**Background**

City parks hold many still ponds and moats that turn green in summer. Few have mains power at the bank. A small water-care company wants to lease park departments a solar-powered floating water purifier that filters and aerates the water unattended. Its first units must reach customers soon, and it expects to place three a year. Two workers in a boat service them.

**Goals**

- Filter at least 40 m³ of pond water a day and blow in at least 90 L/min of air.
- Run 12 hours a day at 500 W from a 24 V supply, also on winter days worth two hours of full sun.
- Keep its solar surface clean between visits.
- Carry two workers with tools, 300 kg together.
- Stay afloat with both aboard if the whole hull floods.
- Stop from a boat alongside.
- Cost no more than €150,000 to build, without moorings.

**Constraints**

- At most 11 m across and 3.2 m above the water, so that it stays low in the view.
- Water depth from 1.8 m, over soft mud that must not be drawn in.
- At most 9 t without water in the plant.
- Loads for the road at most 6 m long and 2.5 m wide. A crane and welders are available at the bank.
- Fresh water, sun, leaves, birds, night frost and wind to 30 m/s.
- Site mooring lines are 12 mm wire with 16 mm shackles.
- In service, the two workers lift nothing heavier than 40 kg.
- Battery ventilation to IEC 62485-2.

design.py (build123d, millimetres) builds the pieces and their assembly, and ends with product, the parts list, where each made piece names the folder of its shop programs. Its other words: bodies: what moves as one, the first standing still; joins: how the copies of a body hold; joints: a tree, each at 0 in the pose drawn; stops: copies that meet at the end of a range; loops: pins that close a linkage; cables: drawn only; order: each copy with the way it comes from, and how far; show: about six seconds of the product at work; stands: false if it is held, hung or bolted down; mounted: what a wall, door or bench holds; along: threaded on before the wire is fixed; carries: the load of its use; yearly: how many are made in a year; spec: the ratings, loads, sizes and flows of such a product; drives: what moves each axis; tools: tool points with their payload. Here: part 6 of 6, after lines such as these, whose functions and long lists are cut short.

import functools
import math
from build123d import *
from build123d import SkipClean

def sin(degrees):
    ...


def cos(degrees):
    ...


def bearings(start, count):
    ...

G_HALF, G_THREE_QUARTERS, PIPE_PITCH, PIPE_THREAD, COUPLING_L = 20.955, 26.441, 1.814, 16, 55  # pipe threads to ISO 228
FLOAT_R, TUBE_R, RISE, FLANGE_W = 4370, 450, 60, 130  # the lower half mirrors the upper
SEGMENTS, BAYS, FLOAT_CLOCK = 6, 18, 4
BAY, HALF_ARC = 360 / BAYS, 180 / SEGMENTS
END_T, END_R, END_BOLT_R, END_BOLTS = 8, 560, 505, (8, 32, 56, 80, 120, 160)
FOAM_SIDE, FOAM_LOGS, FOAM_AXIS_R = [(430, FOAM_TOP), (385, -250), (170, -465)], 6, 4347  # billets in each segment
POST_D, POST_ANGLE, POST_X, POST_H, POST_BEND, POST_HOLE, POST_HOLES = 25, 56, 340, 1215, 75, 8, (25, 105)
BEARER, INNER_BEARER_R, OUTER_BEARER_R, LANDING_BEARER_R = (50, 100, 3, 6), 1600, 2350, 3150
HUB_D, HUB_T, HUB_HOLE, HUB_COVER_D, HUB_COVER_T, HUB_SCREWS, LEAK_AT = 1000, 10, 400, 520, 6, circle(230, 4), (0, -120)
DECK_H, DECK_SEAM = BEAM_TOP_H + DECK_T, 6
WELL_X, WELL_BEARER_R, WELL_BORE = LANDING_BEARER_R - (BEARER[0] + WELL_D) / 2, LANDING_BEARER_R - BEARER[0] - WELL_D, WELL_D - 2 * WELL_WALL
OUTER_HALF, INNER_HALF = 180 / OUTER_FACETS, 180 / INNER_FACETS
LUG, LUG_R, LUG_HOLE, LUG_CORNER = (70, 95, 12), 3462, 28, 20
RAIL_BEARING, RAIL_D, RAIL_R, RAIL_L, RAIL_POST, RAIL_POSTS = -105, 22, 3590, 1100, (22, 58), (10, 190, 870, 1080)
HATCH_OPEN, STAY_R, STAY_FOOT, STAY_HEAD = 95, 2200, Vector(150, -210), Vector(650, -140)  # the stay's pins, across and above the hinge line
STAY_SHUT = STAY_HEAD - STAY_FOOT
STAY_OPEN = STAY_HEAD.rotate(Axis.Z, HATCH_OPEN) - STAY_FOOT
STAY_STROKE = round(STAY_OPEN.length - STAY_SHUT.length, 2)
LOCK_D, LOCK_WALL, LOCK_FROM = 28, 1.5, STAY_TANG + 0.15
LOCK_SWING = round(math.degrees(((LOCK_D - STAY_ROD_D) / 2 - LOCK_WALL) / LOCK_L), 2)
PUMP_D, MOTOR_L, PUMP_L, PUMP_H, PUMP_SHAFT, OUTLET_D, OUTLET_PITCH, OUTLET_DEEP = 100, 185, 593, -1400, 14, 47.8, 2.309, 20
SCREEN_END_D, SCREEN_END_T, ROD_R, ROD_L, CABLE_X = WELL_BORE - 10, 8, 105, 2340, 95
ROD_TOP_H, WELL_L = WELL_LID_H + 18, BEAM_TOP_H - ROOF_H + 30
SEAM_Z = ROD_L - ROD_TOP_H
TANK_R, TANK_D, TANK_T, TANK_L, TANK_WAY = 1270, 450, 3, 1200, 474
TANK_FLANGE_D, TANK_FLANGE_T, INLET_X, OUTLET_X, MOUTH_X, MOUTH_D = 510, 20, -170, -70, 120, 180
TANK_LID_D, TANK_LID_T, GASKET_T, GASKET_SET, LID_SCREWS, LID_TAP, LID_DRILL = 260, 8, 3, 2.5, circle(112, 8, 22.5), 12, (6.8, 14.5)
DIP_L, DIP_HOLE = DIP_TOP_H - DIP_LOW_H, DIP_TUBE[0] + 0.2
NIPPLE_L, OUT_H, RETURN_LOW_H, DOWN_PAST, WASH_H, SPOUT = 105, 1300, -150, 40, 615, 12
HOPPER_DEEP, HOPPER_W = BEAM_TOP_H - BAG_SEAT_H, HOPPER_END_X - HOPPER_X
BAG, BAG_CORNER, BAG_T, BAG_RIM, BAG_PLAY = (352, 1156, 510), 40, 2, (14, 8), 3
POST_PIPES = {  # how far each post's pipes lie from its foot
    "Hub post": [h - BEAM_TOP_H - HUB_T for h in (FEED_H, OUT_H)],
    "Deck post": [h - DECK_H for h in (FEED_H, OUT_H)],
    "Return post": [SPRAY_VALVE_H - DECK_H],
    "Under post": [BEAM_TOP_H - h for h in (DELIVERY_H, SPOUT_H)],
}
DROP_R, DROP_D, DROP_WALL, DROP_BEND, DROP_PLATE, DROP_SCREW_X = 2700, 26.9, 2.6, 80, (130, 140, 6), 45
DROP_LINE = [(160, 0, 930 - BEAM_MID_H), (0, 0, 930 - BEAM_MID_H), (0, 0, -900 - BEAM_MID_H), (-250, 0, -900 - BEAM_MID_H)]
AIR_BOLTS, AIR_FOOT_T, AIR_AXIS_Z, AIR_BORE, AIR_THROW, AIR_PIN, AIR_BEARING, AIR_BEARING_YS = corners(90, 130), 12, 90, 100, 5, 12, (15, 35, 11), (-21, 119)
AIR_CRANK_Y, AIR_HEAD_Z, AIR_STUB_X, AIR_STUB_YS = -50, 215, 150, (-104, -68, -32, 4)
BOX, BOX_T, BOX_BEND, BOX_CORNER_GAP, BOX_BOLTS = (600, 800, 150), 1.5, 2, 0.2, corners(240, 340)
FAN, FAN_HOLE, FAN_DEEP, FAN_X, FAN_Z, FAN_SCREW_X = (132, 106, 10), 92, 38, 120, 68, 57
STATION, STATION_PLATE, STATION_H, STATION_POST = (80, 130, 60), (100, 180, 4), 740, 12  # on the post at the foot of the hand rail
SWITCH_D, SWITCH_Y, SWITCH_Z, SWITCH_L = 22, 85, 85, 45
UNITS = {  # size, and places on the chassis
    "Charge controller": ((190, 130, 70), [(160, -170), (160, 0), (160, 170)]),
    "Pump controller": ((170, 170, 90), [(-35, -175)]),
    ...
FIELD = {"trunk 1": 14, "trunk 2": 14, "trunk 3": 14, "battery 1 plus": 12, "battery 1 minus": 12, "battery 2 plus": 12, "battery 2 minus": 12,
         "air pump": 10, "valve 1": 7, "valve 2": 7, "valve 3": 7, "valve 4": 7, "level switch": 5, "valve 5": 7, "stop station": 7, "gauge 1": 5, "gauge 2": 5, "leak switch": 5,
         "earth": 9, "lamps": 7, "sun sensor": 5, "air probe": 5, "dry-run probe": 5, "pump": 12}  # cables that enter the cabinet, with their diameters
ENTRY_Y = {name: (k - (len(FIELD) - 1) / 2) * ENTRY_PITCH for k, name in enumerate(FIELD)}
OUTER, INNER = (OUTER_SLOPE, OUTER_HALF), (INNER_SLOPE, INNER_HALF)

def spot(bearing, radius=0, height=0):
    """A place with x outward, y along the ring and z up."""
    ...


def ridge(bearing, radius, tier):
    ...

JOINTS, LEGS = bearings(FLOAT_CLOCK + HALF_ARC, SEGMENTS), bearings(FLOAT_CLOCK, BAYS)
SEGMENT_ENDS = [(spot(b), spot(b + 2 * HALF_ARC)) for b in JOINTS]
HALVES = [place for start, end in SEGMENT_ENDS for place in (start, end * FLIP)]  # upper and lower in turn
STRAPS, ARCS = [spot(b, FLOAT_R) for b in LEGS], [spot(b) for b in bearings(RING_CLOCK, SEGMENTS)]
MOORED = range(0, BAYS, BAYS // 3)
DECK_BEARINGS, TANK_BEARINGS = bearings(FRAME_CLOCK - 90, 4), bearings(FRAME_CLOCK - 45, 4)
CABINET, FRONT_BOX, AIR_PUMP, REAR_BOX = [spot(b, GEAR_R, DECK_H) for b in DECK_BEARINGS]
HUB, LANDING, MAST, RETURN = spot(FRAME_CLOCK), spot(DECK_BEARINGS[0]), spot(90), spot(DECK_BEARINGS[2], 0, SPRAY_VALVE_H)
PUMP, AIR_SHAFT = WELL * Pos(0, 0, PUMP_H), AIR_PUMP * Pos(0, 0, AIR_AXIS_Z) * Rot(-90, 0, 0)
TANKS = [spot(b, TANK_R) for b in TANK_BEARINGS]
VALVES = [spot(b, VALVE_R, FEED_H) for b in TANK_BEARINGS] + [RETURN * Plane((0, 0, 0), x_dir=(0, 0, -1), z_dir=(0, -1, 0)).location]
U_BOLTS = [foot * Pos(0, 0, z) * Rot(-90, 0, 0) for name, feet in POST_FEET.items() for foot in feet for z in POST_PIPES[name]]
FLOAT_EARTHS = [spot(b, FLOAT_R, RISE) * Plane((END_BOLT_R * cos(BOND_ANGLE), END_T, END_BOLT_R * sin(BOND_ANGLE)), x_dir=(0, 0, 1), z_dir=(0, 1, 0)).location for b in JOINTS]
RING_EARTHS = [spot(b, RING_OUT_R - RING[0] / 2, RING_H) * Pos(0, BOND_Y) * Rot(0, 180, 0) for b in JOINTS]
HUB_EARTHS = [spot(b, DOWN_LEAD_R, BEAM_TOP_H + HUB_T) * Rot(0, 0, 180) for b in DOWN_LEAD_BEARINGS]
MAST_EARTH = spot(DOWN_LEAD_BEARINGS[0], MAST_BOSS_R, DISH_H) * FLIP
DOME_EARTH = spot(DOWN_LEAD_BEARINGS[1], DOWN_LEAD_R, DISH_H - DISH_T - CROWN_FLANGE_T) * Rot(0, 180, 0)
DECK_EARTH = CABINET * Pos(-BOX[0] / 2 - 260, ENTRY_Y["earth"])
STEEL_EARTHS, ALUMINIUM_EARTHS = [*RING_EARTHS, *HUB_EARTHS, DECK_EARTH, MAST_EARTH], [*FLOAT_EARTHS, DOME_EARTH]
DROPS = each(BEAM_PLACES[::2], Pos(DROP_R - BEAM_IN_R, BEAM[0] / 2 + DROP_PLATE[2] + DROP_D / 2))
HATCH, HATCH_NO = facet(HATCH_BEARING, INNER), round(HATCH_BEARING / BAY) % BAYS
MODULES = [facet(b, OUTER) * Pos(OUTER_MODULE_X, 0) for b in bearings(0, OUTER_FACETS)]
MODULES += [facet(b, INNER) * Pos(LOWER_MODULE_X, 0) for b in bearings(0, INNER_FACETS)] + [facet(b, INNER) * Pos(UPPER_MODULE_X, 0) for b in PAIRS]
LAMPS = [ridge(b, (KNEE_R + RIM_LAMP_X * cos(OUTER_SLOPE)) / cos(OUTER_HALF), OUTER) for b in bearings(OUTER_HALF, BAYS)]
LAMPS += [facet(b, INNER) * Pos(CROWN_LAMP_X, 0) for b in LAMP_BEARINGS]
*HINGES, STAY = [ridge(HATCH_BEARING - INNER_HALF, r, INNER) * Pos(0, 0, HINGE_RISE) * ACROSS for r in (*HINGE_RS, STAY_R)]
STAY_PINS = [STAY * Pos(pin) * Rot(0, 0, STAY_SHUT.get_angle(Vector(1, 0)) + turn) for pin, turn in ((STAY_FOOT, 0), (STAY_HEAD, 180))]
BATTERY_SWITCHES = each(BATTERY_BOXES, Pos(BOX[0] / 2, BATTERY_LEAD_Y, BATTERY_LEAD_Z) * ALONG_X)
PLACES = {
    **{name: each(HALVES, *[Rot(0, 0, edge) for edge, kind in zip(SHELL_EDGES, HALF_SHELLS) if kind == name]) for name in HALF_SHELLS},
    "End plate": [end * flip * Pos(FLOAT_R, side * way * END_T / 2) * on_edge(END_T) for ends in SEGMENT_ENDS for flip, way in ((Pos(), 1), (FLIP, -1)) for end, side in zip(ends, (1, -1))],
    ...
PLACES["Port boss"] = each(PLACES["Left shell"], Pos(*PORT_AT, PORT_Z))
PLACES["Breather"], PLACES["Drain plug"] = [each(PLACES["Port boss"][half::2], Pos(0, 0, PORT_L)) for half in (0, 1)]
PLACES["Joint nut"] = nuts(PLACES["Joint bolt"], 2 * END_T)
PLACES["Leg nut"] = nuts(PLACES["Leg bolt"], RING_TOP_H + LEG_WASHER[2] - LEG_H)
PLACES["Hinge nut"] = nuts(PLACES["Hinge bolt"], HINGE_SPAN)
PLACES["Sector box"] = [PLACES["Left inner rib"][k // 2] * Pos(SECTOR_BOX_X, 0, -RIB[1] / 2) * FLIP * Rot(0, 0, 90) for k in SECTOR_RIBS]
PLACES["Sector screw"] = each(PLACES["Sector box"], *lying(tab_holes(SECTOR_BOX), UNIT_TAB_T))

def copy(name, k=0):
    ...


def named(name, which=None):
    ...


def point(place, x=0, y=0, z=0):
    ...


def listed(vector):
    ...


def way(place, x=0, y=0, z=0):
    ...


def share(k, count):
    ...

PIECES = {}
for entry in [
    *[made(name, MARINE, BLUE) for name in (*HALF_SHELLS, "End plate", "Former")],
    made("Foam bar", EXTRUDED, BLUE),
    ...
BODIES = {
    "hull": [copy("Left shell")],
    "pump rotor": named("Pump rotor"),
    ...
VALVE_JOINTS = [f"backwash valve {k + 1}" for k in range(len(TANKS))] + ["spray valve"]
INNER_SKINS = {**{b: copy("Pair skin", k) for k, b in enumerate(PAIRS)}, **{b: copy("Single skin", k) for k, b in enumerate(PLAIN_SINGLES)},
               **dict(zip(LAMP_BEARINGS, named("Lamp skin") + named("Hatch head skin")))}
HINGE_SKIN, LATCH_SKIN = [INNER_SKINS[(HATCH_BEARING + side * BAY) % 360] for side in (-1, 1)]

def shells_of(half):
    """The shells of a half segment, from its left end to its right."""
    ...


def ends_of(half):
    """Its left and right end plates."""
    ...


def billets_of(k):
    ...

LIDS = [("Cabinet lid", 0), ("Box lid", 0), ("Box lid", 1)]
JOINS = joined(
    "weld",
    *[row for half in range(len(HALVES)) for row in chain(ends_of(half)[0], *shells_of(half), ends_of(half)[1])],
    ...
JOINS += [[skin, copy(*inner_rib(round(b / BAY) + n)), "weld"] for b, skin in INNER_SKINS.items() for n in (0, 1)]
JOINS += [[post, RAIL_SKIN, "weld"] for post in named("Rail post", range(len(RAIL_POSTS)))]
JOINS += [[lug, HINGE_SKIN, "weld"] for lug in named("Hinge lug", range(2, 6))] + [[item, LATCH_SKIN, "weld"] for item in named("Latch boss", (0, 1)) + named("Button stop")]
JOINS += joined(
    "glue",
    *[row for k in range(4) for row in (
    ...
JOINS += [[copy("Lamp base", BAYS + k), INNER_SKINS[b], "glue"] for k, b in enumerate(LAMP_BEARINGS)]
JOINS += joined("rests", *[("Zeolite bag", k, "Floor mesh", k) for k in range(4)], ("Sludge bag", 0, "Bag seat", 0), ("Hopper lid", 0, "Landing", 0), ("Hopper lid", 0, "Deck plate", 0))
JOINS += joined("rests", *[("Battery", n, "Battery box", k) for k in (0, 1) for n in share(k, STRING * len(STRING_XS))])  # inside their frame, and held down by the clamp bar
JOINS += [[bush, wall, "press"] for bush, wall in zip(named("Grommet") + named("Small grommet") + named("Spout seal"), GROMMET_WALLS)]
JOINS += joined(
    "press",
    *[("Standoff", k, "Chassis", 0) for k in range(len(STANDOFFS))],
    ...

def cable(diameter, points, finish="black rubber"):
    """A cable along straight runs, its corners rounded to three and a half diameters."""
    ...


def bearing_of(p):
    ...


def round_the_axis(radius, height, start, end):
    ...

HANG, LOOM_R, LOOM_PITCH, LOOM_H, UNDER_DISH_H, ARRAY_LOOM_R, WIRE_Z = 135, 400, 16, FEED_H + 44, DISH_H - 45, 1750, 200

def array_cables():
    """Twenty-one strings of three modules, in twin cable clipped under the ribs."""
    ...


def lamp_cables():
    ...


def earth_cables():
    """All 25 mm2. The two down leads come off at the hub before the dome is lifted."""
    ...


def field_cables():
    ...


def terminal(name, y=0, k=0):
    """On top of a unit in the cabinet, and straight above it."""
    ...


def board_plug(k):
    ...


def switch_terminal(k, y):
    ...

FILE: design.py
def cabinet_wires():
    strip = functools.partial(terminal, "Terminal strip")
    fan = [point(CABINET, FAN_X, BOX[1] / 2 - FAN_DEEP - back, z) for back, z in ((0, FAN_Z), (35, FAN_Z), (35, WIRE_Z))]
    poles = [terminal("Earth fault breaker", 14 * k - 21) for k in range(4)]
    runs = [(10, a, b) for k in range(3) for a, b in ((strip(ENTRY_Y[f"trunk {k + 1}"]), poles[k]), (poles[k], terminal("Charge controller", -30, k)),
                                                      (terminal("Charge controller", 30, k), strip(ENTRY_Y[list(FIELD)[3 + k]])))]
    runs += [(6, strip(ENTRY_Y[name]), poles[3]) for name in ("battery 1 minus", "earth")]
    runs += [(8, strip(ENTRY_Y["battery 1 plus"]), terminal("Main fuse", -35)), (8, terminal("Main fuse", 35), switch_terminal(1, 5)), (8, switch_terminal(1, -5), terminal("Contactor", -20)),
             (8, terminal("Contactor", 20), terminal("Pump controller", 40)), (8, terminal("Contactor", 20), strip(ENTRY_Y["air pump"])),
             (8, terminal("Pump controller", -20), strip(ENTRY_Y["pump"])), (8, terminal("Pump controller", -60), strip(ENTRY_Y["battery 2 minus"])),
             (8, terminal("Contactor", 20), strip(ENTRY_Y["valve 2"])), (5, strip(ENTRY_Y["valve 2"]), board_plug(0)),
             (4, terminal("Contactor", -20), strip(ENTRY_Y["stop station"] + 10)), (4, strip(ENTRY_Y["stop station"] + 10), switch_terminal(0, 5)),
             (4, switch_terminal(0, -5), strip(ENTRY_Y["stop station"])), (5, strip(ENTRY_Y["stop station"]), terminal("Contactor", -8)),
             (4, terminal("Contactor", 8), strip(ENTRY_Y["battery 1 minus"])), (4, fan, strip(ENTRY_Y["leak switch"])),
             (5, board_plug(0), strip(ENTRY_Y["battery 2 plus"])), (4, board_plug(0), terminal("Pump controller", 55)), (8, board_plug(1), strip(ENTRY_Y["valve 3"])),
             (4, board_plug(2), terminal("Pump controller", 70)), (5, board_plug(2), strip(ENTRY_Y["lamps"])), (8, board_plug(3), strip(ENTRY_Y["gauge 1"]))]
    return [cable(diameter, a + b[::-1], "red plastic" if diameter > 6 else "blue plastic") for diameter, a, b in runs]


def hoses():
    small = PLACES["Small coupling"]
    for k, coupling in zip((0, 1, 3, 2), small):
        out = 350 + 40 * k
        start = [point(coupling, z=COUPLING_L + z) for z in (0, 260)]
        end = [point(DROPS[k], out, 0, DROP_LINE[0][2]), point(PLACES["Large coupling"][k], z=COUPLING_L)]
        yield cable(26, start + round_the_axis(DROP_R + out, end[0].Z - SEAM_Z, bearing_of(start[1]), bearing_of(end[0]))[:-1] + end, "#2f6b4a plastic")
    start, end = [point(coupling, z=COUPLING_L) for coupling in small[-2:]]
    loop = [point(small[-2], z=COUPLING_L + 110), Vector(290, 245, start.Z), Vector(290, 0, start.Z), Vector(end.X, end.Y, start.Z)]
    yield cable(26, [start, *loop, end], "#2f6b4a plastic")


# ---------------------------------------------------------------- order of assembly

ABOVE, BELOW, OUTWARD, SIDEWAYS = (0, 0, 1), (0, 0, -1), (1, 0, 0), (0, 1, 0)


def put(name, which=None, along=ABOVE, travel=100, singly=False):
    """Steps that bring copies in along a direction of their own; those that come the same way and don't touch share a step."""
    steps = {}
    for k in range(len(PLACES[name])) if which is None else which:
        heading = way(PLACES[name][k % len(PLACES[name])], *along)
        steps.setdefault(k if singly else tuple(heading), {"put": [], "from": heading, "travel": travel})["put"].append(copy(name, k))
    return list(steps.values())


def bring(items, heading=ABOVE, travel=300):
    return [{"put": list(items), "from": list(heading), "travel": travel}]


def lower(name, which=None, travel=300):
    """One after the other, from above."""
    return [step for item in named(name, which) for step in bring([item], travel=travel)]


def aside(group, steps, heading=ABOVE, travel=300):
    """Builds a group aside, and brings it in."""
    return [{"group": group, "steps": steps}] + bring(["@" + group], heading, travel)


def float_half(k, is_lower):
    half = 2 * k + is_lower
    steps = [step for name, n in shells_of(half) for step in put(name, [n], travel=700)]
    for name, n in ends_of(half):
        steps += bring([copy(name, n)], way(SEGMENT_ENDS[k][n % 2], y=2 * (n % 2) - 1))
    steps += put("Port boss", [half])
    if is_lower:
        return steps + put("Anode", [k], travel=60)
    return steps + put("Former", share(k, BAYS // SEGMENTS), (0, -1, 0), 600) + put("Foam bar", share(k, FOAM_LOGS), BELOW) + put("Bonding boss", [k], travel=40)


def segment(k):
    plain = share(k, len(PLACES["Seam bolt"]) // SEGMENTS)
    steps = aside(f"lower half {k + 1}", float_half(k, 1)) + [step for name, n in billets_of(k) for step in lower(name, [n], 1000)]
    steps += aside(f"upper half {k + 1}", float_half(k, 0), travel=700)
    steps += put("Seam bolt", plain) + put("Seam nut", plain) + put("Drain plug", [k]) + put("Breather", [k])
    return aside(f"segment {k + 1}", steps, way(spot(JOINTS[k] + HALF_ARC), x=1), 3000)


def strap(k):
    steps = put("Strap", [k]) + bring([copy("Eye gusset", k)], way(STRAPS[k], x=1)) + lower("Leg rib", [k]) + lower("Leg web", [k])
    if k in MOORED:
        steps += lower("Mooring gusset", [MOORED.index(k)], 700)
    steps += lower("Leg plate", [k]) + put("Post", [k], (cos(POST_ANGLE), 0, sin(POST_ANGLE)), 300)
    if k == STATION_POST:
        steps += put("Station plate")
    return aside(f"strap {k + 1}", steps, travel=700)


def frame():
    steps = lower("Hub plate", [0]) + lower("Drop beam") + lower("Radial beam") + put("Beam cap", travel=30) + lower("Hub plate", [1])
    steps += lower("Ring beam") + put("Beam sleeve") + lower("Inner bearer") + lower("Outer bearer") + put("Pipe hanger")
    steps += lower("Landing bearer") + lower("Well bearer") + lower("Well tube", travel=WELL_L + 100) + put("Earth plate", along=OUTWARD)
    steps += aside("hopper", put("Bag seat") + lower("Spout wall") + lower("Hopper side") + lower("Hopper end", travel=500), BELOW)
    steps += lower("Deck plate") + lower("Landing") + put("Deck bolt") + put("Tie nut")
    for name in ("Filter deck", "Well flange", "Toe plate", "Landing toe plate", "Side toe plate", "Guard rail", "Landing rail", "Side rail"):
        steps += lower(name)
    steps += [step for name in (*POST_PIPES, "Valve stand") for step in put(name)] + lower("Dome socket plate") + lower("Well socket plate")
    steps += put("Earth boss", range(len(STEEL_EARTHS) - 1)) + put("Drop nut") + put("Net nut")
    return aside("frame", steps, travel=WELL_L) + put("Leg washer") + put("Leg bolt", travel=150) + put("Leg nut", travel=40, singly=True)


def delivery():
    """The main's outer pipe is threaded through its hangers from outside; the inner one is pushed in through the hub from the far side."""
    out = Vector(way(LANDING, x=1))
    steps = [{"put": [copy("Delivery pipe", 1)], "path": [listed(out * 900), [0, 0, -100], listed(out * -500), [0, 0, -1800]]}]
    steps += aside("middle leg", put("Expansion leg", [0]) + put("Elbow", (17, 18)), listed(-out), 60)
    steps += aside("outer leg", put("Expansion leg", [1]) + put("Elbow", [15]) + put("Tee", along=OUTWARD) + put("Hose tail", [1]) + put("Frost valve"), listed(out), 60)
    steps += put("Delivery pipe", [0], BELOW, WELL_X / 2 + HUB_D / 2) + put("Elbow", [16], OUTWARD, 60)
    steps += put("Hub cover") + put("Well screw", share(1, 4)) + put("Leak switch")
    beside = listed(Vector(way(LANDING, y=-1)) * 100)
    steps += [{"put": [copy("Bulkhead nut", k)], "path": [beside, [0, 0, -300], listed(out * 400), [0, 0, -2100]]} for k in (8, 10)]
    return steps + put("Nipple", (15, 16), travel=200) + put("Bulkhead", (8, 10))


def wash_line():
    """Lifted under the deck in one piece, and pushed into the hopper's seal."""
    steps = put("Manifold", [2]) + put("Port plug") + put("Wash pipe") + put("Elbow", range(19, 23), OUTWARD) + bring([copy("Street elbow", 1)], BELOW) + put("Wash main")
    line = [{"group": "wash line", "steps": steps}, {"put": ["@wash line"], "path": [listed(Vector(way(LANDING, x=1)) * -40), [0, 0, -1800]]}]
    return put("Spout seal") + put("Level switch") + line + u_bolts(range(-4, 0))


def u_bolts(which):
    return put("U bolt", which, BELOW) + put("U bolt nut", [n for k in which for n in share(k, 2)], travel=60)


def earth_lugs(*points):
    which = [k for k, place in enumerate(STEEL_EARTHS + ALUMINIUM_EARTHS) if place in points]
    return put("Earth lug", which, travel=40, singly=True) + put("Earth screw", which, travel=40, singly=True)


def closing():
    """Bag, lid and step, the plugs and the earth leads."""
    steps = put("Sludge bag", travel=BAG[2] + HOPPER_DEEP + 100) + aside("hopper lid", put("Hopper lid") + put("Lid rib", along=BELOW)) + lower("Step") + put("Deck nut", share(4, 4))
    for use in ("Power", "Signal"):
        steps += [step for k, place in enumerate(PLACES[f"{use} socket"]) for step in bring([copy(f"{use} socket", k), copy(f"{use} plug", k)], way(place, z=1), 50)]
    return steps + put("Socket nut", travel=50) + earth_lugs(*FLOAT_EARTHS, *RING_EARTHS, *HUB_EARTHS, DECK_EARTH)


def cradle():
    pump = [item for name in ("Pump casing", "Pump motor can", "Pump stator", "Pump bush", "Pump rotor") for item in named(name)]
    steps = put("Well lid") + put("Handle", (6, 7)) + put("Grommet", [0]) + put("Small grommet", [2]) + put("Bulkhead", [9]) + put("Bulkhead nut", [9])
    steps += put("Cradle rod", travel=ROD_L) + put("Cradle nut", share(0, 4), travel=ROD_L) + put("Cradle lock nut", share(0, 4))
    steps += put("Riser", along=BELOW, travel=ROD_L) + put("Pump adaptor", along=BELOW, travel=800) + put("Cradle nut", share(1, 4), BELOW, 800) + put("Screen roof", along=BELOW, travel=800)
    steps += put("Grommet", [1]) + put("Dry-run probe") + bring(pump, BELOW, 800) + put("Intake screen", along=BELOW, travel=800) + put("Screen floor", along=BELOW) + put("Cradle lock nut", share(1, 4))
    cross = put("Cross pipe") + put("Elbow", (13, 14), OUTWARD) + put("Nipple", [14], BELOW) + put("Cross leg", along=BELOW)
    return aside("cradle", steps, travel=ROD_L + 100) + put("Well screw", share(0, 4)) + aside("cross pipework", cross)


def filter_tank(k):
    """The back nuts are held from inside, through the mouth, while their connectors are screwed in."""
    steps = put("Filter floor", [k]) + put("Floor mesh", [k]) + put("Filter bowl", [k], BELOW) + put("Filter shell", [k]) + put("Filter flange", [k]) + lower("Dip tube", [k], DIP_L)
    for n, x in zip(share(k, 2), (INLET_X, OUTLET_X)):
        steps += [{"put": [copy("Bulkhead nut", n)], "path": [listed(Vector(way(TANKS[k], x=1)) * (MOUTH_X - x)), [0, 0, 200]]}]
    steps += put("Down pipe", [k], travel=TANK_L + 200) + put("Inlet distributor", [k], travel=300) + put("Bulkhead", share(k, 2)) + put("Air vent", [k]) + put("Dip cap", [k])
    steps = aside(f"filter {k + 1}", steps, travel=TANK_L + 300) + put("Tie screw", share(k, 2)) + [{"put": [copy("Zeolite bag", k)], "in_place": "poured"}]
    steps += put("Filter gasket", [k]) + aside(f"filter lid {k + 1}", put("Filter lid", [k]) + put("Handle", [8 + k]))
    return steps + put("Lid screw", share(k, len(LID_SCREWS)))


def valve(k, heading):
    return bring([copy(name, k) for name in ("Valve body", "Valve ball", "Actuator case", "Actuator shaft")], heading)


def pipework():
    feed = put("Manifold", [0]) + put("Nipple", [4], BELOW) + put("Pressure gauge", [0])
    outlet = put("Manifold", [1]) + put("Nipple", [5]) + put("Pressure gauge", [1])
    for k in range(len(TANKS)):
        feed += put("Feed pipe", [k]) + valve(k, way(VALVES[k], x=1)) + put("Nipple", [6 + k]) + put("Elbow", [k], OUTWARD) + put("Nipple", [k], BELOW)
        feed += put("Nipple", [10 + k]) + put("Elbow", [9 + k], OUTWARD) + put("Drain pipe", [k]) + put("Pipe collar", [1 + k], BELOW, 300)
        outlet += put("Collector pipe", [k]) + put("Elbow", [4 + k], OUTWARD) + put("Stand pipe", [k], BELOW)
    outlet += valve(4, ABOVE) + put("Street elbow", [0], OUTWARD) + put("Hose tail", [0]) + put("Small coupling", [4]) + put("Return pipe") + put("Elbow", [8], OUTWARD)
    outlet += put("Outfall pipe") + put("Pipe collar", [0], BELOW, 1100)
    return aside("feed pipework", feed, travel=1000) + aside("outlet pipework", outlet, travel=1700) + u_bolts(range(len(U_BOLTS) - 4))


def aeration():
    steps = []
    for k in range(len(DROPS)):
        drop = put("Drop plate", [k]) + put("Air drop", [k], SIDEWAYS) + put("Diffuser", [k]) + put("Large coupling", [k])
        steps += aside(f"air drop {k + 1}", drop, way(DROPS[k], y=1), 150) + put("Drop screw", share(k, 2), travel=40, singly=True)
    pump = [item for name in ("Air pump case", "Air pump stator", "Air pump bearing", "Air pump rotor", "Air pump diaphragm") for item in named(name)]
    return steps + bring(pump) + put("Deck nut", share(3, 4), travel=40) + put("Small coupling", range(4))


def electrics():
    chassis = put("Chassis") + put("Standoff", along=BELOW) + [step for name in UNITS for step in put(name)] + put("Unit screw", travel=150) + put("Control board") + put("Board screw")
    steps = put("Cabinet") + put("Battery box") + put("Battery frame", travel=200) + put("Spacer nut", travel=200) + aside("chassis", chassis) + put("Deck nut", range(12), travel=200)
    steps += put("Box nut") + put("Grommet", range(2, 6)) + put("Cable entry") + put("Filter fan") + put("Outlet filter") + put("Entry screw")
    steps += [{"put": [item], "path": [listed(Vector(way(place, z=1)) * (SWITCH_L + 3)), [0, 0, 500]]} for item, place in zip(named("Battery switch"), BATTERY_SWITCHES)]
    steps += put("Stop button") + put("Isolator") + put("Switch nut", travel=55) + put("Stop station") + put("Station screw")
    steps += put("Clamp rod", travel=300) + put("Clamp nut", share(0, 4)) + put("Rod nut", travel=300)
    steps += lower("Battery") + put("Battery clamp") + put("Clamp nut", share(1, 4)) + put("Pole fuse") + put("Pole cap")
    for k, (name, n) in enumerate(LIDS):
        steps += aside(f"box lid {k + 1}", put(name, [n]) + put("Handle", share(k, 2)) + put("Lid seat", [k], BELOW) + put("Lid seal", [k], BELOW))
    return steps + put("Box screw")


def dome():
    steps = lower("Eave ring") + put("Eave sleeve") + lower("Outer rib") + lower("Knee ring") + lower("Left inner rib") + lower("Right inner rib")
    steps += lower("Crown ring") + lower("Crown dish") + put("Crown flange", along=BELOW) + put("Bonding boss", [-1]) + put("Stay bracket", along=OUTWARD) + put("Hatch trimmer")
    steps += bring(named("Lifting lug"))
    steps += [step for k, b in enumerate(bearings(OUTER_HALF, BAYS)) for step in bring([copy("Outer skin", k)], way(ridge(b, LUG_R, OUTER), z=1))]
    steps += [step for skin in INNER_SKINS.values() for step in bring([skin])] + put("Rail post", range(len(RAIL_POSTS))) + lower("Hand rail")
    steps += put("Latch boss", (0, 1)) + put("Button stop") + put("Sector box") + put("Sector screw") + earth_lugs(DOME_EARTH)
    return aside("dome", steps + hatch(), travel=1200) + put("Dome washer", singly=True) + put("Dome bolt", travel=120, singly=True)


def hatch():
    steps = put("Hatch") + put("Hatch stiffener", along=BELOW) + put("Stay lug", along=(0, -1, 0)) + put("Hinge lug", (0, 1), SIDEWAYS) + put("Latch boss", (2, 3))
    steps += put("Rail post", (4, 5)) + lower("Hatch handle")
    steps = aside("hatch", steps, way(HATCH, z=1)) + put("Hinge lug", (2, 4)) + put("Hinge lug", (3, 5), BELOW)
    steps += bring(named("Stay rod") + named("Stay tube") + named("Stay lock"), way(STAY, y=-1), 100) + put("Hinge bolt", singly=True) + put("Hinge nut", travel=50, singly=True)
    return steps + put("Turn button") + put("Wave washer") + put("Button screw")


def mast():
    steps = put("Mast foot") + put("Earth boss", [-1]) + put("Mast") + put("Spray feed", travel=900) + [{"put": named("Spray ring"), "path": [[20, 0, 0], [0, 0, 600]]}] + lower("Ring spoke", travel=500)
    steps += put("Spray arm") + put("Small grommet", (0, 1)) + put("Mast cap") + put("Nozzle") + put("Sun sensor") + put("Air probe") + put("Small coupling", [5])
    return aside("mast", steps + earth_lugs(MAST_EARTH)) + put("Foot screw", singly=True)


def outside():
    steps = [step for k, place in enumerate(MODULES) for step in bring([copy("Module frame", k), copy("Module cells", k)], way(place, z=1), 100)]
    steps += put("Module screw") + [step for k, place in enumerate(LAMPS) for step in bring([copy("Lamp base", k), copy("Lamp lens", k)], way(place, z=1), 100)]
    return steps + put("Roof vent") + put("Edge strip") + put("Guard net", along=OUTWARD, travel=500) + put("Net screw")


def order():
    steps = [step for k in range(SEGMENTS) for step in segment(k)]
    steps += [step for name in ("Joint bolt", "Joint nut") for k in range(2 * SEGMENTS) for step in put(name, share(k, len(END_BOLTS)), travel=60)]
    steps += [step for k in range(BAYS) for step in strap(k)] + put("Strap bolt", travel=45) + put("Strap nut")
    steps += frame() + delivery() + wash_line() + cradle() + [step for k in range(len(TANKS)) for step in filter_tank(k)] + pipework() + aeration() + electrics()
    return steps + closing() + dome() + mast() + outside()


def hinge(name, moves, place, axis=ABOVE, **more):
    return {"name": name, "type": "hinge", "on": "hull", "moves": moves, "at": listed(place.position), "axis": way(place, *axis), **more}


PUMPING = {"water pump": 1440, "air pump": 720}
UNLATCHED = {"latch 1": 90, "latch 2": 90}

product = {
    "name": "Floating solar water purifier",
    "yearly": 3,
    "pieces": PIECES,
    "bodies": BODIES,

    "joins": JOINS,
    "joints": [
        hinge("water pump", "pump rotor", PUMP * Pos(0, 0, MOTOR_L / 2)),
        hinge("air pump", "air pump rotor", AIR_SHAFT * Pos(0, 0, sum(AIR_BEARING_YS) / 2)),
        {**hinge("air stroke", "diaphragm", PLACES["Air pump diaphragm"][0], range=[-AIR_THROW, AIR_THROW]), "type": "slide"},
        *[hinge(name, f"ball {k + 1}", VALVES[k], BELOW if name == "spray valve" else ABOVE, range=[0, 90]) for k, name in enumerate(VALVE_JOINTS)],
        *[hinge(f"latch {k + 1}", f"button {k + 1}", place, range=[0, 90], holds_by=[copy("Wave washer", k), copy("Turn button", k)]) for k, place in enumerate(PLACES["Turn button"])],
        hinge("hatch", "hatch", HINGES[0], range=[0, HATCH_OPEN], after=UNLATCHED, holds_by=[copy("Stay tube"), copy("Stay rod")]),
        hinge("stay swing", "stay rod", STAY_PINS[0], range=[0, round(STAY_SHUT.get_angle(STAY_OPEN), 2)], after=UNLATCHED),
        {**hinge("stay stroke", "stay tube", STAY_PINS[0] * Pos(STAY_SHUT.length / 2, 0), OUTWARD, range=[0, STAY_STROKE], after=UNLATCHED), "type": "slide", "on": "stay rod"},
        hinge("stay lock", "stay lock", STAY_PINS[0] * Pos(LOCK_FROM, 0), on="stay rod", range=[0, LOCK_SWING], after={**UNLATCHED, "hatch": HATCH_OPEN},
              holds_by=[copy("Stay lock"), copy("Stay rod")]),
    ],
    "stops": [
        {"joint": "hatch", "at": 0, "between": [copy("Hatch"), copy("Hatch trimmer")]},
        {"joint": "hatch", "at": HATCH_OPEN, "between": [copy("Hinge lug"), HINGE_SKIN]},
        {"joint": "stay lock", "at": LOCK_SWING, "between": [copy("Stay lock"), copy("Stay rod")]},
        *[{"joint": name, "at": at, "between": [copy("Turn button", k), copy("Button stop", k)]} for k, name in enumerate(UNLATCHED) for at in (0, 90)],
    ],
    "loops": [
        {"between": ["diaphragm", "air pump rotor"], "type": "slot", "at": listed(point(AIR_SHAFT, AIR_THROW, 0, AIR_CRANK_Y)), "axis": way(AIR_SHAFT, z=1), "along": way(AIR_SHAFT, x=1)},
        {"between": ["stay tube", "hatch"], "at": listed(STAY_PINS[1].position), "axis": way(STAY, z=1)},
    ],
    "drives": [
        {"joint": "water pump", "by": [copy("Pump stator"), copy("Pump rotor")], "rated": 0.8, "peak": 1.25, "speed": 18000},
        {"joint": "air pump", "by": [copy("Air pump stator"), copy("Air pump rotor")], "rated": 0.7, "peak": 1.1, "speed": 9000},
        *[{"joint": name, "by": [copy("Actuator case", k), copy("Actuator shaft", k)], "rated": 30, "peak": 40, "speed": 6, "brake": True} for k, name in enumerate(VALVE_JOINTS)],
    ],
    "tools": [{"on": copy("Deck plate"), "at": listed(spot(DECK_BEARINGS[0], OUTER_BEARER_R, DECK_H).position), "payload_kg": 300}],
    # Array: 21 strings of 52 V, 4.9 A -> three sector boxes -> trunks 1 to 3, 34 A each -> plugs -> earth fault breaker -> three charge controllers, set to 35 A out
    # -> a 50 A fuse for each, in the terminal strip -> battery bus.
    # Battery bus: 24 V, 400 Ah, from four strings, each by a 63 A fuse at its plus pole, and a lockable master switch on each box. With these and the
    # sector boxes' isolators off, the cabinet is dead. Battery bus -> main fuse 40 A -> isolator -> contactor 50 A -> motor bus.
    # Motor bus, 24 V, 20 A: pump controller -> pump cable, 4 mm2, 12.5 A and 20 A at peak, sensorless; branch fuse 10 A -> air pump cable, 6 A, with its run line;
    # branch fuse 2 A -> the board's valve rail, which is apart from its own supply -> five valve cables (one valve moves at a time, 0.8 A).
    # Control board, 24 V and 1.2 A, and the filter fan, 0.2 A, hang on the battery bus by branch fuses, so that lamps and cooling outlast a stop. The board makes its
    # own 5 V. Outputs: the valves' control cores, lamp cable 0.9 A, run lines to both pumps. Inputs: the valves' limit switches, two gauges, sun sensor,
    # air probe, dry-run probe, leak switch, the sludge bag's level switch, the pump controller's fault contact, and the valve rail, whose loss tells it of a stop.
    # Earth: mast, dome, six float segments and the cabinet's earth bar, with its surge arresters -> frame -> earth plate. The modules' frames are bonded by their tapping
    # screws, the boxes by their weld screws. Minus is earthed only through the breaker's earth pole, so that 0.5 A from a chafed lead cuts off the array and opens that path.
    # Stop circuit: isolator -> branch fuse -> cabinet's stop button -> stop station's button -> its key reset, bridged by the contactor's holding contact -> coil
    # -> battery minus. Either button drops the motor bus, with both pumps and all valves, and only the key, outside the dome, brings it back.
    # The cores that run side by side between two units are drawn as one cable
    "cables": [*array_cables(), *lamp_cables(), *field_cables(), *earth_cables(), *cabinet_wires(), *hoses()],
    "order": order(),
    # To backwash one filter, the spray valve first shuts the outfall: the nozzles' back pressure then drives the other filters' water up through it into the sludge bag
    "show": [
        {"move": PUMPING, "seconds": 0.8, "steady": True},
        {"move": {**UNLATCHED, "spray valve": 90, **{name: 1.5 * turn for name, turn in PUMPING.items()}}, "seconds": 0.6},
        {"move": {"hatch": HATCH_OPEN, **{name: 2 * turn for name, turn in PUMPING.items()}}, "seconds": 1.2},
        {"move": {"stay lock": LOCK_SWING}, "seconds": 0.2},
        *[{"move": {**{name: 90 * (n == k) for n, name in enumerate(VALVE_JOINTS[:4])}, **{name: (3 + k) * turn for name, turn in PUMPING.items()}}, "seconds": 0.6, "steady": True} for k in range(4)],
        {"move": {"stay lock": 0}, "seconds": 0.2},
        {"move": {VALVE_JOINTS[3]: 0, "spray valve": 0, "hatch": 0, **{name: 7 * turn for name, turn in PUMPING.items()}}, "seconds": 1.2},
        {"move": {"latch 1": 0, "latch 2": 0}, "light": True, "seconds": 0.5},
    ],
    # Two workers and their tools
    "carries": [{"on": [copy("Outer bearer")], "newtons": 3000}],
    "stands": False,
    "mounted": [copy(*shell) for half in range(1, len(HALVES), 2) for shell in shells_of(half)],
    "spec": {
        "grams": 7200000,
        "size": [2 * (FLOAT_R + TUBE_R + FLANGE_W)] * 2 + [None],
        "volts": 24,
        "watts": 500,
        "run_hours": 12,
        "flows": [{"of": "water", "bar": 2.2, "in": listed(point(PLACES["Riser"][0], z=100)), "out": listed(point(PLACES["Nipple"][0], z=NIPPLE_L / 2)),
                   "open": {VALVE_JOINTS[0]: 0}, "shut": {VALVE_JOINTS[0]: 90}, "bore": 32}],
    },
}
